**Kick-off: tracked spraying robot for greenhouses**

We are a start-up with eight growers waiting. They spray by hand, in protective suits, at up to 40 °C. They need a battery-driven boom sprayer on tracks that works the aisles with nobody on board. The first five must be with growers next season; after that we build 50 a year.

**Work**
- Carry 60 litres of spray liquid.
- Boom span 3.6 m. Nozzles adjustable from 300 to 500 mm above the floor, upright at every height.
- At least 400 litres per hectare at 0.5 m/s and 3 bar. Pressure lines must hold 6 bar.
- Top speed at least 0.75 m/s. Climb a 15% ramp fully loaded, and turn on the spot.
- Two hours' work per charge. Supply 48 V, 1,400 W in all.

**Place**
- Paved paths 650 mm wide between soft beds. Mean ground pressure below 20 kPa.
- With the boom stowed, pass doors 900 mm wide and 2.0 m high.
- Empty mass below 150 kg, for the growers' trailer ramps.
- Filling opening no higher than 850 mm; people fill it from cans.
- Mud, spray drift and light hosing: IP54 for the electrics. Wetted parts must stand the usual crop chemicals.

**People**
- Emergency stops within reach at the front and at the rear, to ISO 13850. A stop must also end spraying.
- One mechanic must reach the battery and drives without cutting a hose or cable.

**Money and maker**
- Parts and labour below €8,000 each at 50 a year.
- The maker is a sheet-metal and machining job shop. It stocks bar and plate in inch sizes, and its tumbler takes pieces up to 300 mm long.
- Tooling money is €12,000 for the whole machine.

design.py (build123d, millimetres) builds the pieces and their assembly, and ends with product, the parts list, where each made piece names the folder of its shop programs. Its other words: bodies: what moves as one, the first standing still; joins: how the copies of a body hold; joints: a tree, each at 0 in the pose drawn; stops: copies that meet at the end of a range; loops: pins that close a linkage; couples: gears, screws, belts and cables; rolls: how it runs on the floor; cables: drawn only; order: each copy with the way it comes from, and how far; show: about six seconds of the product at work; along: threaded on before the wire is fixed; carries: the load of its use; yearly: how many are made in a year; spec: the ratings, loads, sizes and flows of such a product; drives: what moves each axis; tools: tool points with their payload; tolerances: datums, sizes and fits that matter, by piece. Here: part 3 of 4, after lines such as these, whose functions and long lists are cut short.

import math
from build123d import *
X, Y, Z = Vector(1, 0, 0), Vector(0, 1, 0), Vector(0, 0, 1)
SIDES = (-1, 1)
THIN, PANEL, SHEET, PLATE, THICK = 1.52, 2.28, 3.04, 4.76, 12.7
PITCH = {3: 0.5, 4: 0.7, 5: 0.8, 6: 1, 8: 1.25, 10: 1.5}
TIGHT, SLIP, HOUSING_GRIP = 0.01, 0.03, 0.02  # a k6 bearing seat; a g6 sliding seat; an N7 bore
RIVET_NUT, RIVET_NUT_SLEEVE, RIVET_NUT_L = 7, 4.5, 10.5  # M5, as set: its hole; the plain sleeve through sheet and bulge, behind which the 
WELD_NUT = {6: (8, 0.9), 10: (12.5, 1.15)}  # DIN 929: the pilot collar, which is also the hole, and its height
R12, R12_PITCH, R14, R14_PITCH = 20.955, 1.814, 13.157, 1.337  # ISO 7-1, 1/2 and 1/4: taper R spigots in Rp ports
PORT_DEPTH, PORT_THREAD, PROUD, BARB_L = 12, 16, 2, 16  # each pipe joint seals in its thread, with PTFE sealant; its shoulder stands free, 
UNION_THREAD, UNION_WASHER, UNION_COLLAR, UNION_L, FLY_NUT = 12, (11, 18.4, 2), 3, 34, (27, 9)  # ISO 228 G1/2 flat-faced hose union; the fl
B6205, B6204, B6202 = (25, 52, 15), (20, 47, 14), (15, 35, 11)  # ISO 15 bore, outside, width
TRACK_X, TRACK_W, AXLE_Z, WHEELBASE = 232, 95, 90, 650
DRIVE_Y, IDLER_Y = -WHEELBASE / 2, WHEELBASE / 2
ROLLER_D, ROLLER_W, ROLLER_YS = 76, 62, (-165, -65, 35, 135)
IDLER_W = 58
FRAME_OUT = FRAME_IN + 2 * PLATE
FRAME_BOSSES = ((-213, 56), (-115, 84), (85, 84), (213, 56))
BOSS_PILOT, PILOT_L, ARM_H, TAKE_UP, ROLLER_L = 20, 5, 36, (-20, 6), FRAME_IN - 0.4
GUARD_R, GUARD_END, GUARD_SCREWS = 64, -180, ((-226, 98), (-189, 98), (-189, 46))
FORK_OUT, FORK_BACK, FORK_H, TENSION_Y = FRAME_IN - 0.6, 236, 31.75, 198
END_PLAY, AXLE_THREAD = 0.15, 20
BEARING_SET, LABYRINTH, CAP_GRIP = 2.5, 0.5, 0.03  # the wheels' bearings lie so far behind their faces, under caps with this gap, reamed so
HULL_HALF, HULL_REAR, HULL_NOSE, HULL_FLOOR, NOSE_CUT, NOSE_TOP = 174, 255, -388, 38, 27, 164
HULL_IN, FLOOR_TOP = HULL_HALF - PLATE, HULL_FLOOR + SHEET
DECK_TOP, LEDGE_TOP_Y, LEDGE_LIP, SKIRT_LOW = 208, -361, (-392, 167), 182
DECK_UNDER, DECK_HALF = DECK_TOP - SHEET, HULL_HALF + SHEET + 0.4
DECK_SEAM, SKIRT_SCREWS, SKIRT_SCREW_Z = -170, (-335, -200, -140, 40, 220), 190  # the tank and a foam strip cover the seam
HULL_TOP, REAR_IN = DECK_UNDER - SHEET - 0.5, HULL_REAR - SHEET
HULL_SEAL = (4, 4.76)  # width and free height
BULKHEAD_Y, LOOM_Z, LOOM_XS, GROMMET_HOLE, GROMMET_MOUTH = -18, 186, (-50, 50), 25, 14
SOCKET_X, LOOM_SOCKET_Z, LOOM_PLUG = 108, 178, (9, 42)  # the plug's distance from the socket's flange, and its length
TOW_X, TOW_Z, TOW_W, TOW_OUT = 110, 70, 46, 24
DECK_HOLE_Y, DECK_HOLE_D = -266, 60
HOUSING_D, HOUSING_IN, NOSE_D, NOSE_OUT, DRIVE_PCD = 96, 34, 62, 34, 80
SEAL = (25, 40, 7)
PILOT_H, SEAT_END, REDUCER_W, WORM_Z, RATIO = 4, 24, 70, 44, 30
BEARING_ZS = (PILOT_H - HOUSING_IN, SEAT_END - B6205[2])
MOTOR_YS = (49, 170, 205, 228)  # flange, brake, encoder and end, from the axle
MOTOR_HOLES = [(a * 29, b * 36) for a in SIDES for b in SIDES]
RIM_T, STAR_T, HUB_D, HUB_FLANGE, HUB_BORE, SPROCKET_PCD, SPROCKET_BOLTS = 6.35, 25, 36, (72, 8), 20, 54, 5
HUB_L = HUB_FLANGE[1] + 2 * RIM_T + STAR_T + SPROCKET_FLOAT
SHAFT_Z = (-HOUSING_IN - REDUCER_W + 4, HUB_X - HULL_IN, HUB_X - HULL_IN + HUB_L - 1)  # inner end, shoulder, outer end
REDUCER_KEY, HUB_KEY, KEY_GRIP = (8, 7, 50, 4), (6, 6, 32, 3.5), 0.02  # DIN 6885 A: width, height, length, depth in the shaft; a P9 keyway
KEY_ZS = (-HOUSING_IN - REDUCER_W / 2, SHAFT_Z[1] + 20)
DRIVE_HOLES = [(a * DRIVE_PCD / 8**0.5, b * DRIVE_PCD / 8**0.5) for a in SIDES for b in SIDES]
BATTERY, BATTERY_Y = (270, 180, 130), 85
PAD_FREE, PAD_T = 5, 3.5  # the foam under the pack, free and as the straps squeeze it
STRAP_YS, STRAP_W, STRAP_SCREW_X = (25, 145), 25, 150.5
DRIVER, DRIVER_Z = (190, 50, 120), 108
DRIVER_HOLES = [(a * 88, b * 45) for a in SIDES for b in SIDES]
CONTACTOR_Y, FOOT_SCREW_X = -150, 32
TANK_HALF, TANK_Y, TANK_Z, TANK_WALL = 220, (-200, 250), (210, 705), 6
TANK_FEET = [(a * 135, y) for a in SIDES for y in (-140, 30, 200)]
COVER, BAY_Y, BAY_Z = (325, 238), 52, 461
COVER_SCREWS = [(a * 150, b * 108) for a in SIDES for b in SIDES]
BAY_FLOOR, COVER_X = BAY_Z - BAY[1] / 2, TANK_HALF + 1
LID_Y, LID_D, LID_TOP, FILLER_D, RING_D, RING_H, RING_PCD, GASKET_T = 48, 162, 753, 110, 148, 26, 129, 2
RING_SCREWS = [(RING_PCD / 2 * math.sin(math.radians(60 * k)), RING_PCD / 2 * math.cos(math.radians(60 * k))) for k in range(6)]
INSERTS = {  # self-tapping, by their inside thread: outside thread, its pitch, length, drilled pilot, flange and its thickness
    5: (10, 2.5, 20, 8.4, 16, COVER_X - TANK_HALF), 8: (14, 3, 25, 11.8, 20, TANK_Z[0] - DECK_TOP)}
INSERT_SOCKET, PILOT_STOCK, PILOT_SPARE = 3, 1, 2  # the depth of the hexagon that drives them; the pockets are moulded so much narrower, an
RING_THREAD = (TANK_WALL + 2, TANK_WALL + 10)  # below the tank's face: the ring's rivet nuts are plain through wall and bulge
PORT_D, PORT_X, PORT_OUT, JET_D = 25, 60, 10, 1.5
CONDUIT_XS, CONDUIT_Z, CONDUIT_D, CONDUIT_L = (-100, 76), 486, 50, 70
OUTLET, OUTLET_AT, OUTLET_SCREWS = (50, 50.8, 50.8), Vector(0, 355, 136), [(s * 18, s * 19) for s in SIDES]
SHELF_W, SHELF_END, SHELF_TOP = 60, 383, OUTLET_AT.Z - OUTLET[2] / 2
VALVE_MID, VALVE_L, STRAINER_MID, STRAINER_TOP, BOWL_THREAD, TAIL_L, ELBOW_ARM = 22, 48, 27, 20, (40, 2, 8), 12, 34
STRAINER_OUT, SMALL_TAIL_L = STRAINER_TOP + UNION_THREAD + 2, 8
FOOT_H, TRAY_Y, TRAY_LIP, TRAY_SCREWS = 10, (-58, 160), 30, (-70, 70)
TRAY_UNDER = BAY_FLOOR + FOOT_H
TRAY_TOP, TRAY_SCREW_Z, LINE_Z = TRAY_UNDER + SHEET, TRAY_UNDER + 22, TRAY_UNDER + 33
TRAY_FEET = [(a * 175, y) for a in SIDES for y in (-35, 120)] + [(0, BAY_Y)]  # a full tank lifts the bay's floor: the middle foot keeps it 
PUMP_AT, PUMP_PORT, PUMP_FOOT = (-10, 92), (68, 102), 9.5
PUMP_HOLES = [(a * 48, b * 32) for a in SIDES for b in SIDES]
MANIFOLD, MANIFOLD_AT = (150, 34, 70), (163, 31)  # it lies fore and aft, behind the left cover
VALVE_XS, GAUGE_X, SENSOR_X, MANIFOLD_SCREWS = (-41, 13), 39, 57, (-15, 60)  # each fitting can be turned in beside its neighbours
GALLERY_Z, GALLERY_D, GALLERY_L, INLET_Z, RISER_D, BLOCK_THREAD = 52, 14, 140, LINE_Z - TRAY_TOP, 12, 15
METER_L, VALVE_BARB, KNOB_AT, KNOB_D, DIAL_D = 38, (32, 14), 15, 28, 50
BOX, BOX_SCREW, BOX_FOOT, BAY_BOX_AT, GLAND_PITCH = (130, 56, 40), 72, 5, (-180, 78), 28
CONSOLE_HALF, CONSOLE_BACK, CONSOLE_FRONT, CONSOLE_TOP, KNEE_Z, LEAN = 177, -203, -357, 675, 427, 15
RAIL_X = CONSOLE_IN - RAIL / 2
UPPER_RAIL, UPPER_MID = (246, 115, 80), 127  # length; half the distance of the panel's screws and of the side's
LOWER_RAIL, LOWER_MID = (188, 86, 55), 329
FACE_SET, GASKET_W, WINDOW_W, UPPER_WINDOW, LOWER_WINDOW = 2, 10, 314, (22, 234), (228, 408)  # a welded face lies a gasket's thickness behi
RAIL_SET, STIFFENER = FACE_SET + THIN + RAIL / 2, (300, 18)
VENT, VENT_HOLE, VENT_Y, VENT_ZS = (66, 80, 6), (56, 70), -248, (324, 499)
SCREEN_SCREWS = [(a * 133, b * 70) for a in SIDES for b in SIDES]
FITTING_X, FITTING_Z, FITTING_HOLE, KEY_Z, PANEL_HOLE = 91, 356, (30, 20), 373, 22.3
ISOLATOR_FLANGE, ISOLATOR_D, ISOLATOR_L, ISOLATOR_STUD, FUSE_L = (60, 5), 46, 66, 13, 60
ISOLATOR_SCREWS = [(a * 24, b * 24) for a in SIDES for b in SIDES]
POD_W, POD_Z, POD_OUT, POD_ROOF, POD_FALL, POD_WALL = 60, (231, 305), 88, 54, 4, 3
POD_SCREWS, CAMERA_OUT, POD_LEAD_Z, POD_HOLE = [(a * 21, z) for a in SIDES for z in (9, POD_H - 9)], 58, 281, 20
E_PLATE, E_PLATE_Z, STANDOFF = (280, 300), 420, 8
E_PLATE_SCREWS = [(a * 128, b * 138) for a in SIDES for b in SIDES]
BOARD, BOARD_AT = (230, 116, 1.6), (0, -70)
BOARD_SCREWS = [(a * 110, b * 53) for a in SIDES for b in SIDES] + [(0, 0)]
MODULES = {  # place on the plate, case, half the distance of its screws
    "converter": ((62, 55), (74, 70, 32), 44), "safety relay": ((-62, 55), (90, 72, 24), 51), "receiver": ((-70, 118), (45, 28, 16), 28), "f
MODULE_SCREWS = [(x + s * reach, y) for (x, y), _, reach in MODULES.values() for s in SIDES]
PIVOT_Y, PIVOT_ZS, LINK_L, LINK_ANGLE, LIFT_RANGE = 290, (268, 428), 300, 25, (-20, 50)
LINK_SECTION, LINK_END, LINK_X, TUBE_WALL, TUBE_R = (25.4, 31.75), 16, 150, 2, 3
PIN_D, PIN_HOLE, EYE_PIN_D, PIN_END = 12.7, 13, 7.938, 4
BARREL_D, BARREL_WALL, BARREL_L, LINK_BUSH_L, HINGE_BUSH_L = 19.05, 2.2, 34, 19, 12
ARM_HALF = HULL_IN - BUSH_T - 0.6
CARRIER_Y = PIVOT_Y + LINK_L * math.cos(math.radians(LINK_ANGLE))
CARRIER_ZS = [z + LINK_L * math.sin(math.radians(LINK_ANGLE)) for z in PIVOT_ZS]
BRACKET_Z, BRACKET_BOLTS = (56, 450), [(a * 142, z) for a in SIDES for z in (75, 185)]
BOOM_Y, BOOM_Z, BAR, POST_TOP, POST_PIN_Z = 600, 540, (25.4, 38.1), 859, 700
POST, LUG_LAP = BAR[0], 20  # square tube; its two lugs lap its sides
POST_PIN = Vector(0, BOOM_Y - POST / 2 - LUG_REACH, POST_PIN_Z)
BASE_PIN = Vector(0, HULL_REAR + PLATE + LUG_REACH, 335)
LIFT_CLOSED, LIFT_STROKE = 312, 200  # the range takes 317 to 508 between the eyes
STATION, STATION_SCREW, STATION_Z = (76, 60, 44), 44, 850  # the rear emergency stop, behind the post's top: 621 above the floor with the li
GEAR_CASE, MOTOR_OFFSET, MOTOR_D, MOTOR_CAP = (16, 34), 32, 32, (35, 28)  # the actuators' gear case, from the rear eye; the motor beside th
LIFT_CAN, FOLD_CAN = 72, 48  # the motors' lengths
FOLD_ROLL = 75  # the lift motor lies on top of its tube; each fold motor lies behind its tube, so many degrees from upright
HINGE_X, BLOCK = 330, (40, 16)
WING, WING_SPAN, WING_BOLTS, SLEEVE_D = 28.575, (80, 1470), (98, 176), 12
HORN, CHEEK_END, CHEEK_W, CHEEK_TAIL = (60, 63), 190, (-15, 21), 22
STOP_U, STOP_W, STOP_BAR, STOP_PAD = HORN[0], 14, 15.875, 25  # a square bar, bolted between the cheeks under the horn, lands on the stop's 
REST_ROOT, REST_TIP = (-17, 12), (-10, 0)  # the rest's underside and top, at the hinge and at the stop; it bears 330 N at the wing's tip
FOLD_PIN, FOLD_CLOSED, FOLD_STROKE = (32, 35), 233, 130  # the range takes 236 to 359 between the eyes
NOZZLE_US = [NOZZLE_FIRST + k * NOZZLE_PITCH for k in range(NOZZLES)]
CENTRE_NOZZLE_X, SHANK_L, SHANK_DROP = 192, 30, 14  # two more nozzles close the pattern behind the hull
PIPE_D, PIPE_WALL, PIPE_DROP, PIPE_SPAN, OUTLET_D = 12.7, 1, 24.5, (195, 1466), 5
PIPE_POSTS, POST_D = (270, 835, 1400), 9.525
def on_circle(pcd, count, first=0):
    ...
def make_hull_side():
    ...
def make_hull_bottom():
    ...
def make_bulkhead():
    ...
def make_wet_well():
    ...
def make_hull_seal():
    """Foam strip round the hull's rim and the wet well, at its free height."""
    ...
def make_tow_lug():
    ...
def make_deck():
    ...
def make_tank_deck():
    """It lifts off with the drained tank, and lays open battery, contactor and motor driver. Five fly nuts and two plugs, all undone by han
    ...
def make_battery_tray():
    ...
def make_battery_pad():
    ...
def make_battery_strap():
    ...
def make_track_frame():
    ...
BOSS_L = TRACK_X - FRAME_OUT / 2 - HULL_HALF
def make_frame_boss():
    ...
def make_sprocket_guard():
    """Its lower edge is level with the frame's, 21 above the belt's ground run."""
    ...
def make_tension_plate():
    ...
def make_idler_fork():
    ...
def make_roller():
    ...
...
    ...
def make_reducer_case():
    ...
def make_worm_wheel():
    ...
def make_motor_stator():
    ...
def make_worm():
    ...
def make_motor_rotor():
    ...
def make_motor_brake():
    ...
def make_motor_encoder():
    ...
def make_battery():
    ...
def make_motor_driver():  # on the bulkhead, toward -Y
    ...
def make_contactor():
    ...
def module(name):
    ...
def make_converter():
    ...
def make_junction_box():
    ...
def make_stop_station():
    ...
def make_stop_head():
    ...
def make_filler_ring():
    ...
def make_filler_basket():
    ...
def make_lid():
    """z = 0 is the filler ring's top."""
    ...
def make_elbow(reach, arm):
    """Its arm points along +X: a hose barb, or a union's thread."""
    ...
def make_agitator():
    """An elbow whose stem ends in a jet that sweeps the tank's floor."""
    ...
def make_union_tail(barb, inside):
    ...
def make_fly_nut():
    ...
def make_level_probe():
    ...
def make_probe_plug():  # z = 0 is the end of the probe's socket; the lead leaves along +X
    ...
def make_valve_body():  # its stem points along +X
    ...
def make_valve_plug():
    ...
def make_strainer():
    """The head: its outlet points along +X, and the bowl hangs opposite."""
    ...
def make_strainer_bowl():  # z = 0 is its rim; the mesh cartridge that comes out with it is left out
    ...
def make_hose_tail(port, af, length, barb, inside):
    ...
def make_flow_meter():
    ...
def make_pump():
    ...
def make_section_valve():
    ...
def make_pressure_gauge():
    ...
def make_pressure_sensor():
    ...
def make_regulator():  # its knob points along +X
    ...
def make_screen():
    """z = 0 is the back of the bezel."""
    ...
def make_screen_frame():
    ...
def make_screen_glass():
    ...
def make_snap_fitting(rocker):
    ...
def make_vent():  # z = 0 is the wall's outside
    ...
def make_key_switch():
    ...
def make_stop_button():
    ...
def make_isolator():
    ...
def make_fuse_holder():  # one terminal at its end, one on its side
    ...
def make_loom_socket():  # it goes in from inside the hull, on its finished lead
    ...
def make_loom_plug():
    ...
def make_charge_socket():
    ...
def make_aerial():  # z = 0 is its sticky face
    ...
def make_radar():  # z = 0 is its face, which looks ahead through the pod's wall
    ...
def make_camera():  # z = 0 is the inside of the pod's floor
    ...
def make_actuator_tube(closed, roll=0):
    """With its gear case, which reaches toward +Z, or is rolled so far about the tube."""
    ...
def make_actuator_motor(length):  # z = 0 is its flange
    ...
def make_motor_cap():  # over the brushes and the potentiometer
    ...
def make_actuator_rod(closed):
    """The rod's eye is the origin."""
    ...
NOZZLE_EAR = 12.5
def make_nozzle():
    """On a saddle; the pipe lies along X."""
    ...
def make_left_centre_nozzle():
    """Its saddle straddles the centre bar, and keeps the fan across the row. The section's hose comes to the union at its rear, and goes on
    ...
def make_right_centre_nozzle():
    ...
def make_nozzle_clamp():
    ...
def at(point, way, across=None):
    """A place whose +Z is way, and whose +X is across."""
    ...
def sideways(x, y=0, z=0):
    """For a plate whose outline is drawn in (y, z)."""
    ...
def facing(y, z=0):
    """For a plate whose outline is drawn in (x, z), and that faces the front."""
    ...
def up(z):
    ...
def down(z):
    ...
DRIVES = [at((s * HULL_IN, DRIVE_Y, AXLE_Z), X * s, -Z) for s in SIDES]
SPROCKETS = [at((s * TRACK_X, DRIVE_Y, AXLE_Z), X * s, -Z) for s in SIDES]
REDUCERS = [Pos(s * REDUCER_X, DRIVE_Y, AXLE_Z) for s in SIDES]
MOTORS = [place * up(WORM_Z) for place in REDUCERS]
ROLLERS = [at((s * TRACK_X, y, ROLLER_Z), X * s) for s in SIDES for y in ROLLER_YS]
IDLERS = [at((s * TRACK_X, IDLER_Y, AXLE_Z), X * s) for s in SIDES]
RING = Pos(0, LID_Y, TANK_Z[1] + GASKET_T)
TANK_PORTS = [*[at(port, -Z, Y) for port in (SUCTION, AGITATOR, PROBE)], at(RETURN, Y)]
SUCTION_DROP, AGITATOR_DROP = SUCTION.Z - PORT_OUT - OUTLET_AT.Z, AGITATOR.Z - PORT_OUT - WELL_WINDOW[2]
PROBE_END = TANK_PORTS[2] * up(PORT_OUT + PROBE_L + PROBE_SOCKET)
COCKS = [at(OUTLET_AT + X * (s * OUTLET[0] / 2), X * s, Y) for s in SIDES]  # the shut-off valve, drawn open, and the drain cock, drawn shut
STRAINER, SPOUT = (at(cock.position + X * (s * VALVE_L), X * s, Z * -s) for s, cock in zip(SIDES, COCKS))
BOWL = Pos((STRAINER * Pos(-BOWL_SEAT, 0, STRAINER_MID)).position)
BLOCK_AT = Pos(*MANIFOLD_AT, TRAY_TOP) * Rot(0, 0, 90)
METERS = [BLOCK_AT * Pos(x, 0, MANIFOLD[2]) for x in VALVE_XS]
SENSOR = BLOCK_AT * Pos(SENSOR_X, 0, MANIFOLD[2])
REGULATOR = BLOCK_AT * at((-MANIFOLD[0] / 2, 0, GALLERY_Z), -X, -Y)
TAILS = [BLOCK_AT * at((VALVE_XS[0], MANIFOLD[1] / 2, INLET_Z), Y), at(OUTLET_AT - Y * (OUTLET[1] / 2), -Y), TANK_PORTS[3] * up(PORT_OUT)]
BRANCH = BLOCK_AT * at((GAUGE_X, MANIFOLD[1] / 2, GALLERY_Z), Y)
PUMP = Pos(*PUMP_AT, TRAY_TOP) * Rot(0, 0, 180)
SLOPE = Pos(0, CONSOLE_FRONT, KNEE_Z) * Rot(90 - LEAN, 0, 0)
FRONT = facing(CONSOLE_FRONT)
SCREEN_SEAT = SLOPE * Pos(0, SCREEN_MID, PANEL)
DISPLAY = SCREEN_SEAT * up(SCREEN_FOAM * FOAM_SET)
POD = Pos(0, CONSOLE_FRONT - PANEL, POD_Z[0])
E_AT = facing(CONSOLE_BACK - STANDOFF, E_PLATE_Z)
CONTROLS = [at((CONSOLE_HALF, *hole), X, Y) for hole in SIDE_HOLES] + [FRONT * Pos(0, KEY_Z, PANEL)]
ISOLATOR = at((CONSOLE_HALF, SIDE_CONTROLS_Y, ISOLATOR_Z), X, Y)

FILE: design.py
PANEL_SCREWS = [place * Pos(screw) for place, screws in ((SLOPE, UPPER_SCREWS), (FRONT, LOWER_SCREWS)) for screw in screws]
LOOM_SOCKETS = [at((s * SOCKET_X, REAR_IN, LOOM_SOCKET_Z), -Y, X) for s in SIDES]
ARMS = [Pos(0, PIVOT_Y, z) * Rot(LINK_ANGLE, 0, 0) for z in PIVOT_ZS]
PIVOTS = [(PIVOT_Y, z) for z in PIVOT_ZS] + [(CARRIER_Y, z) for z in CARRIER_ZS]
LIFT_WAY = (BASE_PIN - POST_PIN).normalized()
WINGS = [Pos(s * HINGE_X, BOOM_Y, BOOM_Z) * Rot(0, 0, 90 - 90 * s) for s in SIDES]
SPRAYS = [wing * Pos(u, 0, -PIPE_DROP) * Rot(0, 0, 180) for wing in WINGS for u in NOZZLE_US]
FOLD_PINS = [Vector(s * FOLD_PIN[0], BOOM_Y, BOOM_Z + FOLD_PIN[1]) for s in SIDES]
HORN_PINS = [Vector(s * (HINGE_X + HORN[0]), BOOM_Y, BOOM_Z + HORN[1]) for s in SIDES]
FOLD_WAYS = [(horn - pin).normalized() for pin, horn in zip(FOLD_PINS, HORN_PINS)]
FOLD_UPS = [way.cross(Y * s) for way, s in zip(FOLD_WAYS, SIDES)]
LIFT_CASE, FOLD_CASES = at(POST_PIN, LIFT_WAY.cross(X), LIFT_WAY), list(map(at, FOLD_PINS, FOLD_UPS, FOLD_WAYS))
FOLD_ROLLS = [-s * FOLD_ROLL for s in SIDES]
LIFT_MOTOR, *FOLD_MOTORS = (case * Rot(roll, 0, 0) * at((GEAR_CASE[1], 0, MOTOR_OFFSET), X, Y) for case, roll in zip([LIFT_CASE, *FOLD_CASES], [0, *FOLD_ROLLS]))
BOOM_BOX = at((0, BOOM_Y + BAR[0] / 2 + PLATE, STATION_Z), Y, X)
CENTRE_SPRAYS = [Pos(s * CENTRE_NOZZLE_X, BOOM_Y, BOOM_Z - PIPE_DROP) for s in SIDES]
UNIONS = [  # sump, strainer; agitator, right and left section
    TANK_PORTS[0] * at((ELBOW_ARM, 0, PORT_OUT + SUCTION_DROP), X), STRAINER * at((STRAINER_OUT, 0, STRAINER_MID), X),
    TANK_PORTS[1] * at((ELBOW_ARM, 0, PORT_OUT + AGITATOR_DROP), X), *[place * at((0, SHANK_L, -SHANK_DROP), Y) for place in CENTRE_SPRAYS]]
AERIAL = POD * at((POD_WALL - POD_W / 2, -40, 30), X, Z)
RADAR_AT = POD * at(POD_SLOPE[0] + (POD_SLOPE[1] - POD_SLOPE[0]) * 0.4, X.cross(POD_SLOPE[1] - POD_SLOPE[0]), X)
STRAP_STUDS = [(s * STRAP_SCREW_X, y) for y in STRAP_YS for s in SIDES]
UNIT_STUDS = [(s * FOOT_SCREW_X, CONTACTOR_Y) for s in SIDES]
BAY_BOX = Pos(*BAY_BOX_AT, TRAY_TOP) * Rot(0, 0, 90)
BOXES = [place * Pos(s * reach, 0) for place, reach in ((BAY_BOX, BOX_SCREW), (BOOM_BOX, STATION_SCREW)) for s in SIDES]
EYES = [(POST_PIN, X), *[(pin, Y) for pin in FOLD_PINS]]
ROD_EYES = [(BASE_PIN, X), *[(pin, Y) for pin in HORN_PINS]]
WING_BOLT_AXES = [Vector(s * (HINGE_X + u), BOOM_Y, BOOM_Z + w) for s in SIDES for u, w in CHEEK_BOLTS]

if __name__ == "__main__":
    def copies(piece, places):
        return [place * piece for place in places]

    def wheel_bearings(wheels, w, sizes):
        return [wheel * up(z) for wheel in wheels for z in (BEARING_SET - w / 2, w / 2 - BEARING_SET - sizes[2])]

    def wheel_caps(wheels, w):
        return [wheel * end for wheel in wheels for end in (down(BEARING_SET - w / 2 - END_PLAY), up(w / 2 - BEARING_SET + END_PLAY))]

    drive_rings, idler_rings, roller_rings = make_bearing(B6205), make_bearing(B6204), make_bearing(B6202)
    drive_seats = [place * up(z) for place in DRIVES for z in BEARING_ZS]
    idler_seats, roller_seats = wheel_bearings(IDLERS, IDLER_W, B6204), wheel_bearings(ROLLERS, ROLLER_W, B6202)
    lock_nut, panel_nut, valve_body, rivet_nut = make_nut(8, 13, 6.8, 2.4), make_nut(22, 27, 5), make_valve_body(), make_rivet_nut()
    motor_cap = make_motor_cap()

    assembly = Compound(children=[
        make_hull_bottom(),  # Hull bottom-1
        *copies(make_hull_side(), [sideways(s * (HULL_HALF - PLATE / 2)) for s in SIDES]),  # Hull side
        facing(BULKHEAD_Y) * make_bulkhead(),  # Bulkhead-1
        make_wet_well(),  # Wet well-1
        make_hull_seal(),  # Hull seal-1
        *copies(make_tow_lug(), [Pos(s * TOW_X, HULL_NOSE, TOW_Z) for s in SIDES]),  # Tow lug
        make_deck(),  # Deck-1
        make_tank_deck(),  # Tank deck-1
        *copies(make_weld_nut(6, 10, 5), [at((s * HULL_IN, y, SKIRT_SCREW_Z), X * -s, Y) for s in SIDES for y in SKIRT_SCREWS]),  # Deck nut

        *copies(make_button_screw(6, 16), [at((s * DECK_HALF, y, SKIRT_SCREW_Z), X * s) for s in SIDES for y in SKIRT_SCREWS]),  # Deck screw
        at((0, DECK_HOLE_Y, DECK_TOP - SHEET / 2), Z) * make_grommet(DECK_HOLE_D, DECK_HOLE_D - 6, 10),  # Deck grommet-1
        *copies(make_grommet(GROMMET_HOLE, GROMMET_HOLE - 6, 6), [at((x, BULKHEAD_Y, LOOM_Z), Y) for x in (*LOOM_XS, 0)]),  # Bulkhead grommet
        *copies(make_loom_socket(), LOOM_SOCKETS),  # Loom socket
        *copies(panel_nut, [place * down(-SHEET) for place in LOOM_SOCKETS]),  # Socket nut
        *copies(make_loom_plug(), [place * down(-LOOM_PLUG[0]) for place in LOOM_SOCKETS]),  # Loom plug
        Pos(0, BATTERY_Y, FLOOR_TOP) * make_battery_tray(),  # Battery tray-1
        Pos(0, BATTERY_Y, FLOOR_TOP + THIN) * make_battery_pad(),  # Battery pad-1
        Pos(0, BATTERY_Y, FLOOR_TOP + THIN + PAD_T) * make_battery(),  # Battery-1
        *copies(make_battery_strap(), [Pos(0, y, FLOOR_TOP + THIN) for y in STRAP_YS]),  # Battery strap
        *copies(make_stud(6), [Pos(x, y, HULL_FLOOR) for x, y in STRAP_STUDS]),  # Strap stud
        *copies(make_nut(6, 10, 5.2, 1.8), [Pos(x, y, FLOOR_TOP + THIN + SHEET) for x, y in STRAP_STUDS]),  # Strap nut
        Pos(0, BULKHEAD_Y - SHEET / 2, DRIVER_Z) * make_motor_driver(),  # Motor driver-1
        Pos(0, CONTACTOR_Y, FLOOR_TOP) * make_contactor(),  # Contactor-1
        *copies(make_stud(5), [Pos(x, y, HULL_FLOOR) for x, y in UNIT_STUDS]),  # Unit stud
        *copies(make_nut(5, 8, 4.7, 1.5), [Pos(x, y, FLOOR_TOP + 4) for x, y in UNIT_STUDS]),  # Unit nut
        *copies(rivet_nut, [at((x, BULKHEAD_Y - SHEET / 2, DRIVER_Z + z), Y) for x, z in DRIVER_HOLES]),  # Bulkhead nut
        *copies(make_cap_screw(5, 16), [at((x, BULKHEAD_Y - SHEET / 2 - 5, DRIVER_Z + z), -Y) for x, z in DRIVER_HOLES]),  # Driver screw

        *copies(make_track(), [Pos(s * TRACK_X, 0, AXLE_Z) for s in SIDES]),  # Track
        *copies(make_track_frame(), [Pos(s * TRACK_X, 0, 0) for s in SIDES]),  # Track frame
        *copies(make_frame_boss(), [at((s * HULL_HALF, y, z), X * s) for s in SIDES for y, z in FRAME_BOSSES]),  # Frame boss
        *copies(make_weld_nut(10, 17, 8), [at((s * HULL_IN, y, z), X * -s, Y) for s in SIDES for y, z in FRAME_BOSSES]),  # Frame nut
        *copies(make_cap_screw(10, 35), [at((s * (HULL_HALF + BOSS_L + PILOT_L), y, z), X * s) for s in SIDES for y, z in FRAME_BOSSES]),  # Frame bolt
        *copies(make_sprocket_guard(), [sideways(s * (TRACK_X + (FRAME_OUT + SHEET) / 2)) for s in SIDES]),  # Sprocket guard
        *copies(make_button_screw(4, 8), [at((s * (TRACK_X + FRAME_OUT / 2 + SHEET), y, z), X * s) for s in SIDES for y, z in GUARD_SCREWS]),  # Guard screw
        *copies(make_tension_plate(), [Pos(s * TRACK_X, 0, 0) * facing(TENSION_Y + THICK, AXLE_Z) for s in SIDES]),  # Tension plate
        *copies(make_tension_screw(), [at((s * TRACK_X, FORK_BACK - 50, AXLE_Z), -Y, X) for s in SIDES]),  # Tension screw
        *copies(make_nut(10, 16, 5), [at((s * TRACK_X, TENSION_Y, AXLE_Z), -Y, X) for s in SIDES]),  # Tension nut
        *copies(make_idler_fork(), [Pos(s * TRACK_X, IDLER_Y, AXLE_Z) for s in SIDES]),  # Idler fork
        *copies(make_idler(), IDLERS),  # Idler
        *copies(make_idler_axle(), IDLERS),  # Idler axle
        *copies(make_idler_spacer(), wheel_caps(IDLERS, IDLER_W)),  # Idler spacer
        *copies(idler_rings[0], idler_seats),  # Idler bearing inner
        *copies(idler_rings[1], idler_seats),  # Idler bearing outer
        *copies(make_button_screw(10, 25), [place * end for place in IDLERS for end in (down(-FRAME_OUT / 2), up(FRAME_OUT / 2))]),  # Idler screw
        *copies(make_roller(), ROLLERS),  # Roller
        *copies(make_roller_axle(), ROLLERS),  # Roller axle
        *copies(make_roller_spacer(), wheel_caps(ROLLERS, ROLLER_W)),  # Roller spacer
        *copies(roller_rings[0], roller_seats),  # Roller bearing inner
        *copies(roller_rings[1], roller_seats),  # Roller bearing outer
        *copies(make_button_screw(8, 20), [place * end for place in ROLLERS for end in (down(-FRAME_OUT / 2), up(FRAME_OUT / 2))]),  # Roller screw

        *copies(make_bearing_housing(), DRIVES),  # Bearing housing
        *copies(make_drive_shaft(), DRIVES),  # Drive shaft
        *copies(drive_rings[0], drive_seats),  # Drive bearing inner
        *copies(drive_rings[1], drive_seats),  # Drive bearing outer
        *copies(make_ring(SEAL[0] + TIGHT, SEAL[1] + 0.1, SEAL[2]), [place * up(NOSE_OUT - SEAL[2] - 1) for place in DRIVES]),  # Shaft seal
        *copies(make_key(*REDUCER_KEY), [place * Pos(B6205[0] / 2 - REDUCER_KEY[3], 0, KEY_ZS[0]) for place in DRIVES]),  # Reducer key
        *copies(make_key(*HUB_KEY), [place * Pos(HUB_BORE / 2 - HUB_KEY[3], 0, KEY_ZS[1]) for place in DRIVES]),  # Sprocket key
        *copies(make_reducer_case(), REDUCERS),  # Reducer case
        *copies(make_worm_wheel(), REDUCERS),  # Worm wheel
        *copies(make_worm(), MOTORS),  # Worm
        *copies(make_cap_screw(6, 20), [place * at((a, MOTOR_YS[0] + 12, b), Y) for place in MOTORS for a, b in MOTOR_HOLES]),  # Motor screw
        *copies(make_motor_stator(), MOTORS),  # Motor stator
        *copies(make_motor_rotor(), MOTORS),  # Motor rotor
        *copies(make_motor_brake(), MOTORS),  # Motor brake
        *copies(make_motor_encoder(), MOTORS),  # Motor encoder
        *copies(make_cap_screw(8, 50), [place * Pos(a, b, PLATE) for place in DRIVES for a, b in DRIVE_HOLES]),  # Reducer bolt
        *copies(make_sprocket_hub(), [place * up(SHAFT_Z[1]) for place in DRIVES]),  # Sprocket hub
        *copies(make_sprocket_star(), SPROCKETS),  # Sprocket star
        *copies(make_sprocket_sleeve(), [place * Pos(a, b) for place in SPROCKETS for a, b in on_circle(SPROCKET_PCD, SPROCKET_BOLTS)]),  # Sprocket sleeve
        *copies(make_sprocket_rim(), [place * up(s * (STAR_T + RIM_T) / 2) for place in SPROCKETS for s in SIDES]),  # Sprocket rim
        *copies(make_cap_screw(6, 45), [place * Pos(a, b, STAR_T / 2 + RIM_T) for place in SPROCKETS for a, b in on_circle(SPROCKET_PCD, SPROCKET_BOLTS)]),  # Sprocket bolt
        *copies(make_end_washer(), [place * up(SHAFT_Z[1] + HUB_L) for place in DRIVES]),  # End washer
        *copies(make_cap_screw(8, 20), [place * up(SHAFT_Z[1] + HUB_L + PLATE) for place in DRIVES]),  # End screw

        make_tank(),  # Tank-1
        make_tank_mat(),  # Tank mat-1
        up(DECK_TOP) * make_seam_seal(),  # Seam seal-1
        *copies(make_conduit(), [at((x, TANK_Y[1], CONDUIT_Z), Y) for x in CONDUIT_XS]),  # Conduit
        *copies(make_tapping_insert(8), [at(*pocket) for pocket in POCKETS[8]]),  # Tank insert
        *copies(make_button_screw(8, 20), [at((x, y, DECK_UNDER), -Z) for x, y in TANK_FEET]),  # Tank screw
        *copies(make_tapping_insert(5), [at(*pocket) for pocket in POCKETS[5]]),  # Cover insert
        sideways(-COVER_X - PANEL / 2, BAY_Y, BAY_Z) * make_bay_cover(),  # Bay cover-1
        sideways(COVER_X + PANEL / 2, BAY_Y, BAY_Z) * make_gauge_cover(),  # Gauge cover-1
        *copies(make_button_screw(5, 12), [at((s * (COVER_X + PANEL), BAY_Y + y, BAY_Z + z), X * s) for s in SIDES for y, z in COVER_SCREWS + [(y, TRAY_SCREW_Z - BAY_Z) for y in TRAY_SCREWS]]),  # Cover screw
        RING * up(-GASKET_T) * make_filler_gasket(),  # Filler gasket-1
        RING * make_filler_ring(),  # Filler ring-1
        *copies(make_ring_insert(), [RING * Pos(x, y, -GASKET_T) for x, y in RING_SCREWS]),  # Ring insert
        *copies(make_cap_screw(4, 25), [RING * Pos(x, y, 9) for x, y in RING_SCREWS]),  # Ring screw
        RING * up(RING_H) * make_filler_basket(),  # Filler basket-1
        RING * up(RING_H) * make_lid(),  # Lid-1
        *copies(make_tank_boss(), TANK_PORTS),  # Tank boss
        TANK_PORTS[0] * up(PORT_OUT) * make_elbow(SUCTION_DROP, R12),  # Suction elbow-1
        TANK_PORTS[1] * up(PORT_OUT) * make_agitator(),  # Agitator-1
        TANK_PORTS[2] * up(PORT_OUT) * make_level_probe(),  # Level probe-1
        PROBE_END * make_probe_plug(),  # Probe plug-1
        *copies(make_ring(*UNION_WASHER), UNIONS),  # Union washer
        *copies(make_union_tail(13, 10), UNIONS[:2]),  # Suction tail
        *copies(make_union_tail(11, 7.5), UNIONS[2:]),  # Delivery tail
        *copies(make_fly_nut(), UNIONS),  # Fly nut
        up(SHELF_TOP - PLATE) * make_outlet_shelf(),  # Outlet shelf-1
        Pos(OUTLET_AT) * make_outlet_block(),  # Outlet block-1
        *copies(make_cap_screw(5, 16), [Pos(x, OUTLET_AT.Y + y) * down(SHELF_TOP - PLATE) for x, y in OUTLET_SCREWS]),  # Outlet screw
        COCKS[0] * valve_body,  # Shut-off valve-1
        COCKS[1] * valve_body,  # Drain cock-1
        *copies(make_valve_plug(), [cock * at((0, 0, VALVE_MID), X, across) for cock, across in zip(COCKS, (Y, Z))]),  # Valve plug
        SPOUT * make_elbow(SUCTION_DROP, 13),  # Drain spout-1
        STRAINER * make_strainer(),  # Strainer-1
        BOWL * make_strainer_bowl(),  # Strainer bowl-1
        up(TRAY_UNDER) * make_pump_tray(),  # Pump tray-1
        *copies(rivet_nut, [Pos(x, y) * down(TRAY_TOP) for x, y in TRAY_NUTS] + [at((s * COVER_X, BAY_Y + y, TRAY_SCREW_Z), X * -s) for s in SIDES for y in TRAY_SCREWS]),  # Tray nut
        *copies(make_foot(), [Pos(x, y, TRAY_UNDER) for x, y in TRAY_FEET]),  # Tray foot
        PUMP * make_pump(),  # Pump-1
        *copies(make_cap_screw(5, 20), [Pos(PUMP_AT[0] + x, PUMP_AT[1] + y, TRAY_TOP + PUMP_FOOT) for x, y in PUMP_HOLES]),  # Pump screw
        *copies(make_cap_screw(5, 16), [BLOCK_AT * Pos(x, 0) * down(-SHEET) for x in MANIFOLD_SCREWS]),  # Manifold screw
        BLOCK_AT * make_manifold(),  # Manifold-1
        *copies(make_section_valve(), [place * up(METER_L) for place in METERS]),  # Section valve
        *copies(make_flow_meter(), METERS),  # Flow meter
        BLOCK_AT * at((GAUGE_X, -MANIFOLD[1] / 2, GALLERY_Z), -Y) * make_pressure_gauge(),  # Pressure gauge-1
        SENSOR * make_pressure_sensor(),  # Pressure sensor-1
        REGULATOR * make_regulator(),  # Regulator-1
        *copies(make_hose_tail(R12, 24, TAIL_L, 13, 10), TAILS),  # Hose tail
        BRANCH * make_hose_tail(R14, 17, SMALL_TAIL_L, 11, 7.5),  # Branch tail-1
        BAY_BOX * make_junction_box(),  # Junction box-1
        *copies(make_cap_screw(5, 16), [place * up(BOX_FOOT) for place in BOXES]),  # Box screw

        make_console_back(),  # Console back-1
        sideways(THIN / 2 - CONSOLE_HALF) * make_console_side(),  # Console side-1
        sideways(CONSOLE_HALF - THIN / 2) * make_control_side(),  # Control side-1
        make_console_face(),  # Console face-1
        *copies(make_vent(), [at((-CONSOLE_HALF, VENT_Y, z), -X, -Y) for z in VENT_ZS]),  # Vent
        *copies(make_upper_rail(), [SLOPE * Pos(s * RAIL_X, UPPER_MID, -RAIL_SET) for s in SIDES]),  # Upper rail
        *copies(make_lower_rail(), [FRONT * Pos(s * RAIL_X, LOWER_MID, -RAIL_SET) for s in SIDES]),  # Lower rail
        *copies(make_button_screw(5, 12), [at((s * CONSOLE_HALF, y, z), X * s) for s in SIDES for y, z in SIDE_SCREWS]),  # Rail screw
        SLOPE * make_screen_panel(),  # Screen panel-1
        FRONT * make_switch_panel(),  # Switch panel-1
        *copies(make_panel_stiffener(), [place * at((0, edge - 4 * s), Y, X) for place, edges in ((SLOPE, UPPER_WINDOW), (FRONT, LOWER_WINDOW)) for s, edge in zip(SIDES, edges)]),  # Panel stiffener
        SLOPE * up(-FACE_SET) * make_upper_gasket(),  # Upper gasket-1
        FRONT * up(-FACE_SET) * make_lower_gasket(),  # Lower gasket-1
        *copies(make_ring(5.3, 10, FACE_SET), [place * up(-FACE_SET) for place in PANEL_SCREWS]),  # Panel spacer
        *copies(make_button_screw(5, 16), [place * up(PANEL) for place in PANEL_SCREWS]),  # Panel screw
        SCREEN_SEAT * make_screen_gasket(),  # Screen gasket-1
        DISPLAY * make_screen(),  # Screen-1
        DISPLAY * make_screen_frame(),  # Screen frame-1
        DISPLAY * make_screen_glass(),  # Screen glass-1
        *copies(make_button_screw(4, 8), [SCREEN_SEAT * Pos(x, y) * down(-PANEL) for x, y in SCREEN_SCREWS]),  # Screen screw
        FRONT * Pos(-FITTING_X, FITTING_Z, PANEL) * make_snap_fitting(False),  # Battery gauge-1
        FRONT * Pos(FITTING_X, FITTING_Z, PANEL) * make_snap_fitting(True),  # Pump switch-1
        CONTROLS[0] * make_stop_button(),  # Stop button-1
        CONTROLS[1] * make_fuse_holder(),  # Main fuse-1
        ISOLATOR * make_isolator(),  # Isolator-1
        *copies(make_button_screw(4, 16), [ISOLATOR * Pos(x, y, ISOLATOR_FLANGE[1]) for x, y in ISOLATOR_SCREWS]),  # Isolator screw
        *copies(make_nut(4, 7, 3.2, 1.8), [ISOLATOR * Pos(x, y) * down(-THIN) for x, y in ISOLATOR_SCREWS]),  # Isolator nut
        CONTROLS[2] * make_charge_socket(),  # Charge socket-1
        CONTROLS[3] * make_key_switch(),  # Key switch-1
        *copies(panel_nut, [place * down(-t) for place, t in zip(CONTROLS, (THIN, THIN, THIN, PANEL))]),  # Panel nut
        FRONT * Pos(0, POD_LEAD_Z) * down(PANEL / 2) * make_pod_grommet(),  # Pod grommet-1
        FRONT * Pos(0, POD_Z[0], PANEL) * make_pod_gasket(),  # Pod gasket-1
        POD * make_sensor_pod(),  # Sensor pod-1
        AERIAL * make_aerial(),  # Aerial-1
        RADAR_AT * make_radar(),  # Radar-1
        POD * Pos(0, -CAMERA_OUT, POD_WALL) * make_camera(),  # Camera-1
        POD * Pos(0, -CAMERA_OUT) * down(0) * make_nut(12, 18, 6),  # Camera nut-1
        *copies(make_tapping_screw(3.5, 13), [FRONT * Pos(x, POD_Z[0] + z) * down(0) for x, z in POD_SCREWS]),  # Pod screw
        *copies(make_ring(4, 7.1, STANDOFF), [E_AT * Pos(x, y, -STANDOFF) for x, y in E_PLATE_SCREWS]),  # Plate standoff
        E_AT * make_electronics_plate(),  # Electronics plate-1
        *copies(make_button_screw(4, 8), [E_AT * Pos(x, y, SHEET) for x, y in E_PLATE_SCREWS]),  # Plate screw
        *copies(make_ring(3, 4.2, STANDOFF), [E_AT * Pos(BOARD_AT) * Pos(x, y) for x, y in BOARD_SCREWS]),  # Board standoff
        E_AT * Pos(*BOARD_AT, STANDOFF) * make_control_board(),  # Control board-1
        *copies(make_cap_screw(3, 8), [E_AT * Pos(BOARD_AT) * Pos(x, y, STANDOFF + BOARD[2]) for x, y in BOARD_SCREWS]),  # Board screw
        E_AT * Pos(*MODULES["converter"][0], SHEET) * make_converter(),  # Converter-1
        E_AT * Pos(*MODULES["safety relay"][0], SHEET) * module("safety relay"),  # Safety relay-1
        E_AT * Pos(*MODULES["fuse block"][0], SHEET) * module("fuse block"),  # Fuse block-1
        E_AT * Pos(*MODULES["receiver"][0], SHEET) * module("receiver"),  # Receiver-1
        *copies(make_cap_screw(3, 8), [E_AT * Pos(x, y, SHEET + 4) for x, y in MODULE_SCREWS]),  # Module screw

        make_lift_bracket(),  # Lift bracket-1
        *copies(make_cap_screw(8, 20), [at((x, HULL_REAR + PLATE, z), Y) for x, z in BRACKET_BOLTS]),  # Bracket bolt
        *copies(lock_nut, [at((x, HULL_REAR - SHEET, z), -Y) for x, z in BRACKET_BOLTS]),  # Bracket nut
        *copies(make_actuator_lug(), [at(BASE_PIN + X * (s * (WING + PLATE) / 2), X, -Y) for s in SIDES]),  # Actuator lug
        *copies(make_torque_tube(), [arm * at((0, 0, 0), X) for arm in ARMS]),  # Torque tube
        *copies(make_lift_link(), [arm * Pos(s * LINK_X, 0) for arm in ARMS for s in SIDES]),  # Lift link
        *copies(make_link_boss(), [arm * at((s * ARM_HALF, LINK_L), X * s) for arm in ARMS for s in SIDES]),  # Link boss
        *copies(make_bush(LINK_BUSH_L), [at((s * ARM_HALF, y, z), X * s) for y, z in PIVOTS for s in SIDES]),  # Link bush
        *copies(make_lift_pin(), [at((0, y, z), X) for y, z in PIVOTS]),  # Lift pin
        *copies(make_e_clip(PIN_D), [at((s * (LIFT_GRIP / 2 + 0.05), y, z), X * s, -Y) for y, z in PIVOTS for s in SIDES] + [at((a * HINGE_X, BOOM_Y + b * (HINGE_GRIP / 2 + 0.05), BOOM_Z), Y * b, -Z) for a in SIDES for b in SIDES]),  # Pin clip
        Pos(0, BOOM_Y, BOOM_Z) * make_centre_bar(),  # Centre bar-1
        *copies(make_carrier_cheek(), [sideways(s * (HULL_HALF - PLATE / 2), CARRIER_Y, CARRIER_ZS[0]) for s in SIDES]),  # Carrier cheek
        Pos(0, BOOM_Y, BOOM_Z + BAR[1] / 2) * make_post(),  # Post-1
        *copies(make_post_lug(), [at(POST_PIN + X * (s * (POST + PLATE) / 2), X, Y) for s in SIDES]),  # Post lug
        Pos(0, BOOM_Y, POST_TOP) * make_tube_cap(POST, POST),  # Post cap-1
        BOOM_BOX * make_stop_station(),  # Stop station-1
        BOOM_BOX * up(STATION[2]) * make_stop_head(),  # Stop head-1
        CENTRE_SPRAYS[0] * make_right_centre_nozzle(),  # Right centre nozzle-1
        CENTRE_SPRAYS[1] * make_left_centre_nozzle(),  # Left centre nozzle-1
        *copies(make_button_screw(5, 50), [Pos(s * CENTRE_NOZZLE_X, BOOM_Y, BOOM_Z + BAR[1] / 2) for s in SIDES]),  # Centre screw
        *copies(make_fold_plate(), [facing(BOOM_Y + s * (BAR[0] + PLATE) / 2, BOOM_Z) for s in SIDES]),  # Fold plate
        facing(BOOM_Y + (POST + PLATE) / 2, STATION_Z) * make_station_plate(),  # Station plate-1
        *copies(make_hinge_gusset(), [wing * facing(0) for wing in WINGS]),  # Hinge gusset
        *copies(make_hinge_block(), WINGS),  # Hinge block

        *copies(make_wing_stop(), [wing * Pos(STOP_U, 0, STOP_W - STOP_BAR / 2) for wing in WINGS]),  # Wing stop
        *copies(make_nut(8, 13, 4), [wing * Pos(STOP_U, 0) * down(REST_TIP[0]) for wing in WINGS]),  # Stop nut
        *copies(make_bush(HINGE_BUSH_L), [at((a * HINGE_X, BOOM_Y + b * BAR[0] / 2, BOOM_Z), Y * b) for a in SIDES for b in SIDES]),  # Hinge bush
        *copies(make_hinge_pin(), [at((s * HINGE_X, BOOM_Y, BOOM_Z), Y) for s in SIDES]),  # Hinge pin
        LIFT_CASE * make_actuator_tube(LIFT_CLOSED),  # Lift actuator-1
        LIFT_MOTOR * make_actuator_motor(LIFT_CAN),  # Lift motor-1
        LIFT_MOTOR * up(LIFT_CAN) * motor_cap,  # Lift motor cap-1
        at(BASE_PIN, LIFT_WAY.cross(X), LIFT_WAY) * make_actuator_rod(LIFT_CLOSED),  # Lift rod-1
        FOLD_CASES[0] * make_actuator_tube(FOLD_CLOSED, FOLD_ROLLS[0]),  # Right fold actuator-1
        FOLD_CASES[1] * make_actuator_tube(FOLD_CLOSED, FOLD_ROLLS[1]),  # Left fold actuator-1
        *copies(make_actuator_motor(FOLD_CAN), FOLD_MOTORS),  # Fold motor
        *copies(motor_cap, [motor * up(FOLD_CAN) for motor in FOLD_MOTORS]),  # Fold motor cap
        *copies(make_actuator_rod(FOLD_CLOSED), map(at, HORN_PINS, FOLD_UPS, FOLD_WAYS)),  # Fold rod
        *copies(make_eye_pin(), [at(middle, way) for middle, way in EYES]),  # Eye pin
        *copies(make_rod_pin(), [at(middle, way) for middle, way in ROD_EYES]),  # Rod pin
        *copies(make_e_clip(EYE_PIN_D), [at(middle + way * (s * (grip / 2 + 0.02)), way * s, -Z) for eyes, grip in ((EYES, EYE_GRIP), (ROD_EYES, HINGE_GRIP)) for middle, way in eyes for s in SIDES]),  # Eye clip
        *copies(make_cap_screw(8, 50), [at(middle - Y * (WING / 2 + PLATE), -Y) for middle in WING_BOLT_AXES]),  # Boom bolt
        *copies(lock_nut, [at(middle + Y * (WING / 2 + PLATE), Y) for middle in WING_BOLT_AXES]),  # Boom nut

        *copies(make_wing(), WINGS),  # Wing
        *copies(make_wing_cheek(), [wing * facing(s * (WING + PLATE) / 2) for wing in WINGS for s in SIDES]),  # Wing cheek
        *copies(make_crush_sleeve(), [wing * at((u, 0, 0), Y) for wing in WINGS for u in WING_BOLTS]),  # Crush sleeve
        *copies(make_stop_bar(), [wing * at((STOP_U, 0, STOP_W), Y, X) for wing in WINGS]),  # Stop bar
        *copies(make_tube_cap(WING, WING), [wing * at((WING_SPAN[1], 0, 0), X, Y) for wing in WINGS]),  # Wing cap
        *copies(make_spray_pipe(), [wing * up(-PIPE_DROP) for wing in WINGS]),  # Spray pipe
        *copies(make_pipe_inlet(), [wing * at((PIPE_SPAN[0], 0, -PIPE_DROP), -X) for wing in WINGS]),  # Pipe inlet
        *copies(make_pipe_plug(), [wing * at((PIPE_SPAN[1], 0, -PIPE_DROP), X) for wing in WINGS]),  # Pipe plug
        *copies(make_pipe_post(), [wing * Pos(u, 0, PIPE_D / 2 - PIPE_DROP) for wing in WINGS for u in PIPE_POSTS]),  # Pipe post
        *copies(make_button_screw(5, 10), [wing * Pos(u, 0, WING / 2) for wing in WINGS for u in PIPE_POSTS]),  # Pipe screw
        *copies(make_nozzle(), SPRAYS),  # Nozzle
        *copies(make_nozzle_clamp(), SPRAYS),  # Nozzle clamp
        *copies(make_cap_screw(3, 12), [place * Pos(0, s * NOZZLE_EAR, 4) for place in SPRAYS for s in SIDES]),  # Nozzle screw
    ])


# ---------------------------------------------------------------- the product's description
def each(piece, count, group=0):
    """The names of so many copies; with a group, the next so many."""
    return [f"{piece}-{group * count + k + 1}" for k in range(count)]


def one(group, *pieces):
    return [f"{piece}-{group + 1}" for piece in pieces]


def put(names, way=None, travel=0, **more):
    return {"put": [names] if isinstance(names, str) else names, **({"from": way, "travel": travel} if way else {}), **more}


def group(name, *steps):
    return {"group": name, "steps": list(steps)}


def pairs(firsts, seconds, how):
    return [[a, seconds if isinstance(seconds, str) else seconds[k], how] for k, a in enumerate(firsts)]


def hinge(name, on, moves, point, axis, **more):
    return {"name": name, "type": "hinge", "on": on, "moves": moves, "at": point, "axis": axis, **more}


def made(name, material, finish, **more):
    return name, {"folder": name.lower().replace(" ", "_"), "material": material, "finish": finish, **more}


def unit(name, finish, material, grams, *threads):
    return {"bought": name, "finish": finish, "material": material, "grams": grams, **({"threads": list(threads)} if threads else {})}


def thread(male, d, pitch, start, end):
    return {"male": male, "d": d, "pitch": pitch, "from": start, "to": end}


def route(d, finish, *way):
    """A cable or hose through corners, which it rounds. A body's name holds for the corners after it."""
    corners = []
    for item in way:
        if isinstance(item, str):
            body = item
        else:
            corners.append((body, Vector(item)))
    legs = [b - a for (_, a), (_, b) in zip(corners, corners[1:])]
    halves = [0, *(math.tan(math.radians(a.get_angle(b)) / 2) for a, b in zip(legs, legs[1:])), 0]
    through = [[corners[0][0], corners[0][1], legs[0].normalized()]]
    for k, (body, corner) in enumerate(corners[1:-1], 1):
        radius = min(5 * d, *((legs[i].length - 1) / (halves[i] + halves[i + 1]) for i in (k - 1, k)))
        for leg, sign in ((legs[k - 1].normalized(), -1), (legs[k].normalized(), 1)):
            through.append([body, corner + leg * (sign * radius * halves[k]), leg])
    return {"d": d, "finish": finish, "through": [*through, [corners[-1][0], corners[-1][1], legs[-1].normalized()]]}


STEEL, STAINLESS, BLACK, BLACK_PLASTIC, RUBBER = "mild steel S235", "stainless steel 304", "black paint", "black plastic", "black rubber"
MOTOR = "brushless motor 48 V 500 W 3000 rpm, with 24 V spring brake and encoder, IP65"
REDUCER = f"worm reducer {RATIO}:1, 70 N m, hollow bore 25, sealed"
LIFT_UNIT = f"linear actuator 24 V 3 A 1000 N, stroke {LIFT_STROKE}, self-locking, with end switches and potentiometer, IP65"
FOLD_UNIT = f"linear actuator 24 V 2 A 500 N, stroke {FOLD_STROKE}, self-locking, with end switches and potentiometer, IP65"
PANEL_PC = "panel computer 12 inch with touch screen, 24 V 20 W, IP65 front"
# Of the pump's 9 L/min at 3 bar the ten tips take 5.9, and the agitator's jet 1.8 on a branch of its own. The regulator spills 1.3, or 7.2 with both sections shut,
# through a free return of 13 bore, which adds 0.07 bar at most.
TIP = "anti-drip valve and 110-015 flat-fan tip"
NOZZLE_BODY = f"split-eyelet nozzle body for tube of {PIPE_D} outside diameter, inlet {OUTLET_D}, with FKM seal, {TIP}"
SEALED = "made tight with PTFE thread sealant"
BOWL_STRAINER = f"angle strainer R1/2 to G1/2, with hand-tight bowl, FKM seal and 50 mesh stainless cartridge, {SEALED}"
STOP_STATION = "emergency stop station IP66, latching, two break contacts 24 V 6 A, with terminals, one M20 gland for 6 to 12 and three M12 glands for 3 to 6.5"
PATCH = "with locking patch"  # DIN 267-28
BALL_VALVE = f"ball valve R1/2 to Rp1/2, PP, with FKM seats, {SEALED}"
BARREL_THREAD = thread(True, 22, 1, [0, 0, 0], [0, 0, -14])
SPIGOT_THREAD, SMALL_SPIGOT = (thread(True, d, pitch, [0, 0, PROUD], [0, 0, 1 - PORT_DEPTH]) for d, pitch, _ in (HALF_INCH, QUARTER_INCH))


def port_thread(z):
    return thread(False, R12, R12_PITCH, [0, 0, z], [0, 0, z - PORT_DEPTH])


def union_thread(face, way):
    return thread(True, R12, R12_PITCH, Vector(face), Vector(face) - way * UNION_THREAD)


def tapping_insert(d, grams):
    outside, pitch, length, _, _, t = INSERTS[d]
    return unit(f"flanged self-tapping insert M{d} for plastics, {outside} x {length}, with hexagon drive", "stainless steel", STAINLESS, grams,
                thread(True, outside, -pitch, [0, 0, 0], [0, 0, length]), thread(False, d, PITCH[d], [0, 0, INSERT_SOCKET - t], [0, 0, length]))


pieces = dict([
    *[made(name, STEEL, BLACK) for name in (
        "Hull bottom", "Hull side", "Bulkhead", "Tow lug", "Deck", "Track frame", "Frame boss", "Tension plate", "Idler fork", "End washer", "Battery strap",
        "Lift bracket", "Outlet shelf", "Actuator lug", "Lift link", "Link boss", "Centre bar", "Carrier cheek", "Post", "Post lug", "Fold plate", "Station plate", "Hinge gusset", "Wing cheek")],
    *[made(name, "steel DC01", BLACK) for name in ("Wet well", "Console back", "Console side", "Control side", "Console face")],
    *[made(name, "aluminium 5052-H32", BLACK) for name in ("Battery tray", "Tank deck", "Pump tray", "Bay cover", "Gauge cover", "Screen panel", "Switch panel", "Panel stiffener", "Sprocket guard")],
    *[made(name, "steel C45", "zinc steel") for name in ("Idler axle", "Roller axle", "Drive shaft", "Sprocket hub", "Sprocket sleeve", "Rod pin")],
    *[made(name, "aluminium 6061-T6", "aluminium") for name in ("Bearing housing", "Upper rail", "Lower rail", "Idler spacer", "Roller spacer", "Crush sleeve", "Stop bar")],
    *[made(name, "aluminium 6061-T6", BLACK) for name in ("Idler", "Roller")],
    *[made(name, STAINLESS, "stainless steel") for name in ("Lift pin", "Hinge pin", "Eye pin", "Spray pipe", "Pipe inlet", "Pipe plug", "Pipe post")],
    *[made(name, "acetal (POM)", BLACK_PLASTIC) for name in ("Manifold", "Outlet block")],
    made("Tank mat", "rubber EPDM", RUBBER),
    *[made(name, "foam", RUBBER) for name in ("Filler gasket", "Screen gasket", "Pod gasket", "Upper gasket", "Lower gasket", "Seam seal", "Battery pad")],  # closed-cell EPDM, drawn at its free thickness
    *[made(name, "structural steel S355", BLACK) for name in ("Torque tube", "Hinge block")],
    made("Sprocket star", "PA6", BLACK_PLASTIC), made("Sprocket rim", STEEL, "blackened steel"),  # black zinc: no paint lies in the clamped stack
    made("Tank", "HDPE", "#f1efe2 plastic"), made("Conduit", "HDPE", "#f1efe2 plastic"), made("Sensor pod", "PA12", BLACK_PLASTIC),
    made("Electronics plate", "aluminium 5052-H32", "aluminium"), made("Wing", "aluminium 6061-T6", "aluminium"), made("Control board", "FR4", "green plastic")]) | {
    **{name: {"bought": standard, "finish": "blackened steel"} for name, standard in {
        "Deck screw": f"ISO7380 M6x16 {PATCH}", "Roller screw": f"ISO7380 M8x20 {PATCH}", "Idler screw": f"ISO7380 M10x25 {PATCH}", "Guard screw": f"ISO7380 M4x8 {PATCH}", "Frame bolt": f"ISO4762 M10x35 {PATCH}",
        "Sprocket bolt": f"ISO4762 M6x45 {PATCH}", "End screw": f"ISO4762 M8x20 {PATCH}", "Cover screw": "ISO7380 M5x12 A2"}.items()},
    **{name: {"bought": standard, "finish": "stainless steel"} for name, standard in {"Rail screw": "ISO7380 M5x12 A2", "Panel screw": "ISO7380 M5x16 A2"}.items()},
    "Boom bolt": {"bought": "ISO4762 M8x50", "finish": "zinc steel"},
    **{name: {"bought": standard} for name, standard in {
        "Strap stud": "STUD M6x16", "Strap nut": "ISO7040 M6", "Unit stud": "STUD M5x16", "Unit nut": "ISO7040 M5", "Driver screw": f"ISO4762 M5x16 {PATCH}",
        "Tension screw": "ISO4017 M10x50", "Tension nut": "ISO4035 M10", "Reducer bolt": f"ISO4762 M8x50 {PATCH}", "Motor screw": f"ISO4762 M6x20 {PATCH}",
        "Tank screw": f"ISO7380 M8x20 A2 {PATCH}", "Ring screw": "ISO4762 M4x25 A2", "Pump screw": f"ISO4762 M5x20 A2 {PATCH}", "Box screw": "ISO4762 M5x16 A2", "Outlet screw": f"ISO4762 M5x16 A2 {PATCH}",
        "Manifold screw": f"ISO4762 M5x16 A2 {PATCH}", "Screen screw": "ISO7380 M4x8", "Pod screw": "TAPPING 3.5x13", "Plate screw": "ISO7380 M4x8", "Board screw": "ISO4762 M3x8", "Module screw": "ISO4762 M3x8",
        "Bracket bolt": "ISO4762 M8x20", "Bracket nut": "ISO7040 M8", "Boom nut": "ISO7040 M8", "Stop nut": "ISO4035 M8", "Isolator screw": "ISO7380 M4x16 A2", "Isolator nut": "ISO10511 M4",
        "Pipe screw": f"ISO7380 M5x10 A2 {PATCH}", "Nozzle screw": "ISO4762 M3x12 A2", "Centre screw": f"ISO7380 M5x50 A2 {PATCH}", "Pin clip": "DIN6799 10", "Eye clip": "DIN6799 6",
        "Plate standoff": "STANDOFF M4x8", "Board standoff": "STANDOFF M3x8", "Camera nut": "ISO4035 M12x1", "Tray foot": f"FOOT 20x{FOOT_H}"}.items()},
    **{f"{place} bearing {ring}": unit(f"deep-groove ball bearing {number}-2RS C3, sealed on both sides and greased for life", "steel", "bearing steel 100Cr6", round(share * grams))
       for place, number, grams in (("Drive", 6205, 128), ("Idler", 6204, 106), ("Roller", 6202, 45)) for ring, share in (("inner", 0.35), ("outer", 0.65))},
    "Track": unit("rubber track belt 95 x 50 x 36, steel cord", "#3a342e rubber", "rubber NR", 3400),
    "Reducer case": unit(REDUCER, "aluminium", "aluminium A380", 1600, *[thread(False, 8, PITCH[8], [s * REDUCER_W / 2, a, b], [s * (REDUCER_W / 2 - 14), a, b]) for s in SIDES for a, b in DRIVE_HOLES],
                         *[thread(False, 6, PITCH[6], [a, MOTOR_YS[0], WORM_Z + b], [a, MOTOR_YS[0] - 14, WORM_Z + b]) for a, b in MOTOR_HOLES]),
    "Worm": unit(REDUCER, "steel", "steel", 190),
    "Worm wheel": unit(REDUCER, "brass", "phosphor bronze", 700),
    "Motor stator": unit(MOTOR, BLACK, "steel", 2900),
    "Motor rotor": unit(MOTOR, "steel", "steel", 1150),
    "Motor brake": unit(MOTOR, "zinc steel", "steel", 950),
    "Motor encoder": unit(MOTOR, BLACK_PLASTIC, "PA6", 90),
    "Shaft seal": unit("radial shaft seal 25 x 40 x 7, NBR", RUBBER, "rubber NBR", 8),
    "Reducer key": unit("parallel key DIN 6885 A 8 x 7 x 50", "steel", "steel C45", 21),
    "Sprocket key": unit("parallel key DIN 6885 A 6 x 6 x 32", "steel", "steel C45", 9),
    "Battery": unit("LiFePO4 battery pack 48 V 25 Ah, 60 A, IP67, with protection board, thermistor and a 10 A fuse in its charge lead", "dark blue paint", "steel", 12500),
    "Motor driver": unit("dual brushless motor driver 48 V 2 x 25 A, potted, IP67, with sealed plugs, precharge, CAN and encoder inputs", "aluminium", "aluminium", 1100),
    "Contactor": unit("sealed DC contactor 48 V 100 A, IP67, with terminal boots and mirror contact, coil 24 V 4 W", BLACK_PLASTIC, "PBT-GF30 V0", 380),
    "Main fuse": unit("panel fuse holder 22, IP67, with 40 A 80 V fuse 14 x 51", BLACK_PLASTIC, "PA6 V0", 70, BARREL_THREAD),
    "Fuse block": unit("two-way fuse block 58 V, with fuses of 10 A and 1 A", BLACK_PLASTIC, "PA6 V0", 35),
    "Safety relay": unit("two-channel safety relay 24 V 2 W, force-guided contacts 6 A, with monitored start and feedback loop", "yellow plastic", "PA6 V0", 190),
    "Converter": unit("DC-DC converter 48 V to 24 V 15 A, potted", "aluminium", "aluminium", 300),
    "Receiver": unit("radio receiver 2.4 GHz 5 V, nine channels, fail-safe, with aerial socket", BLACK_PLASTIC, "ABS", 15),
    "Aerial": unit("self-adhesive antenna 2.4 GHz, with coaxial lead", BLACK_PLASTIC, "FR4", 1),
    "Junction box": unit("terminal box IP67, terminals 10 A, with one M20 gland for 6 to 12 and seven M12 glands for 3 to 6.5", BLACK_PLASTIC, "PC", 220),
    "Stop station": unit(STOP_STATION, BLACK_PLASTIC, "PC", 160),
    "Stop head": unit(STOP_STATION, "red plastic", "PA6", 20),
    "Loom socket": unit("keyed 16-pole panel socket 22, back-mounted, IP67, 8 A a pin", BLACK_PLASTIC, "PA6", 35, BARREL_THREAD),
    "Loom plug": unit("keyed 16-pole cable plug with coupling nut and gland, IP67, 8 A a pin", BLACK_PLASTIC, "PA6", 35, thread(False, 22, 1, [0, 0, 0], [0, 0, 5.2])),
    "Hull seal": unit(f"self-adhesive closed-cell EPDM foam strip, {HULL_SEAL[1]} thick", RUBBER, "foam", 6),
    "Panel spacer": unit("spacer 5.3 x 10 x 2", BLACK_PLASTIC, "PA6", 0.15),
    "Vent": unit("snap-in louvred vent 66 x 80 with filter mat and gasket, IP55", BLACK_PLASTIC, "ABS", 35),
    "Wing stop": unit(f"stop screw M8 x 20 with polyurethane pad {STOP_PAD}", "blackened steel", "steel", 15, thread(True, 8, PITCH[8], [0, 0, -3.5], [0, 0, -23.5])),
    "Deck grommet": unit("rubber grommet for a hole of 60", RUBBER, "rubber EPDM", 8),
    "Bulkhead grommet": unit("slit rubber grommet for a hole of 25", RUBBER, "rubber EPDM", 2),
    "Pod grommet": unit(f"slit sealing grommet for a hole of {POD_HOLE}, for leads of 2, 3 and 3, IP65", RUBBER, "rubber EPDM", 3),
    "Deck nut": unit("hexagon weld nut DIN 929 M6", BLACK, "steel", 2, thread(False, 6, PITCH[6], [0, 0, -WELD_NUT[6][1]], [0, 0, 5])),
    "Frame nut": unit("hexagon weld nut DIN 929 M10", BLACK, "steel", 10, thread(False, 10, PITCH[10], [0, 0, -WELD_NUT[10][1]], [0, 0, 8])),
    **dict.fromkeys(("Bulkhead nut", "Tray nut"), unit("rivet nut M5 x 13, flush head, grip 1 to 3.5", "stainless steel", STAINLESS, 1.5, thread(False, 5, PITCH[5], [0, 0, RIVET_NUT_SLEEVE], [0, 0, RIVET_NUT_L]))),
    **dict.fromkeys(("Panel nut", "Socket nut"), unit("panel nut M22 x 1", "brass", "brass", 9, thread(False, 22, 1, [0, 0, 0], [0, 0, 5]))),
    "Tank insert": tapping_insert(8, 19),
    "Cover insert": tapping_insert(5, 9),
    "Ring insert": unit("closed-end rivet nut M4 x 21, grip 4.5 to 7, FKM seal under the head", "stainless steel", STAINLESS, 3, thread(False, 4, PITCH[4], *[[0, 0, -z] for z in RING_THREAD])),
    "Tank boss": unit("spin-weld tank boss Rp1/2", "#f1efe2 plastic", "HDPE", 5, port_thread(PORT_OUT)),
    "Filler ring": unit("screw-on filler ring for a tank lid of 160", "#1673d6 plastic", "PP", 120, thread(True, RING_D, 6, [0, 0, RING_H], [0, 0, 0])),
    "Lid": unit("vented tank lid 160 with gasket", "#1673d6 plastic", "PP", 160, thread(False, RING_D, 6, [0, 0, 0], [0, 0, 3 - RING_H])),
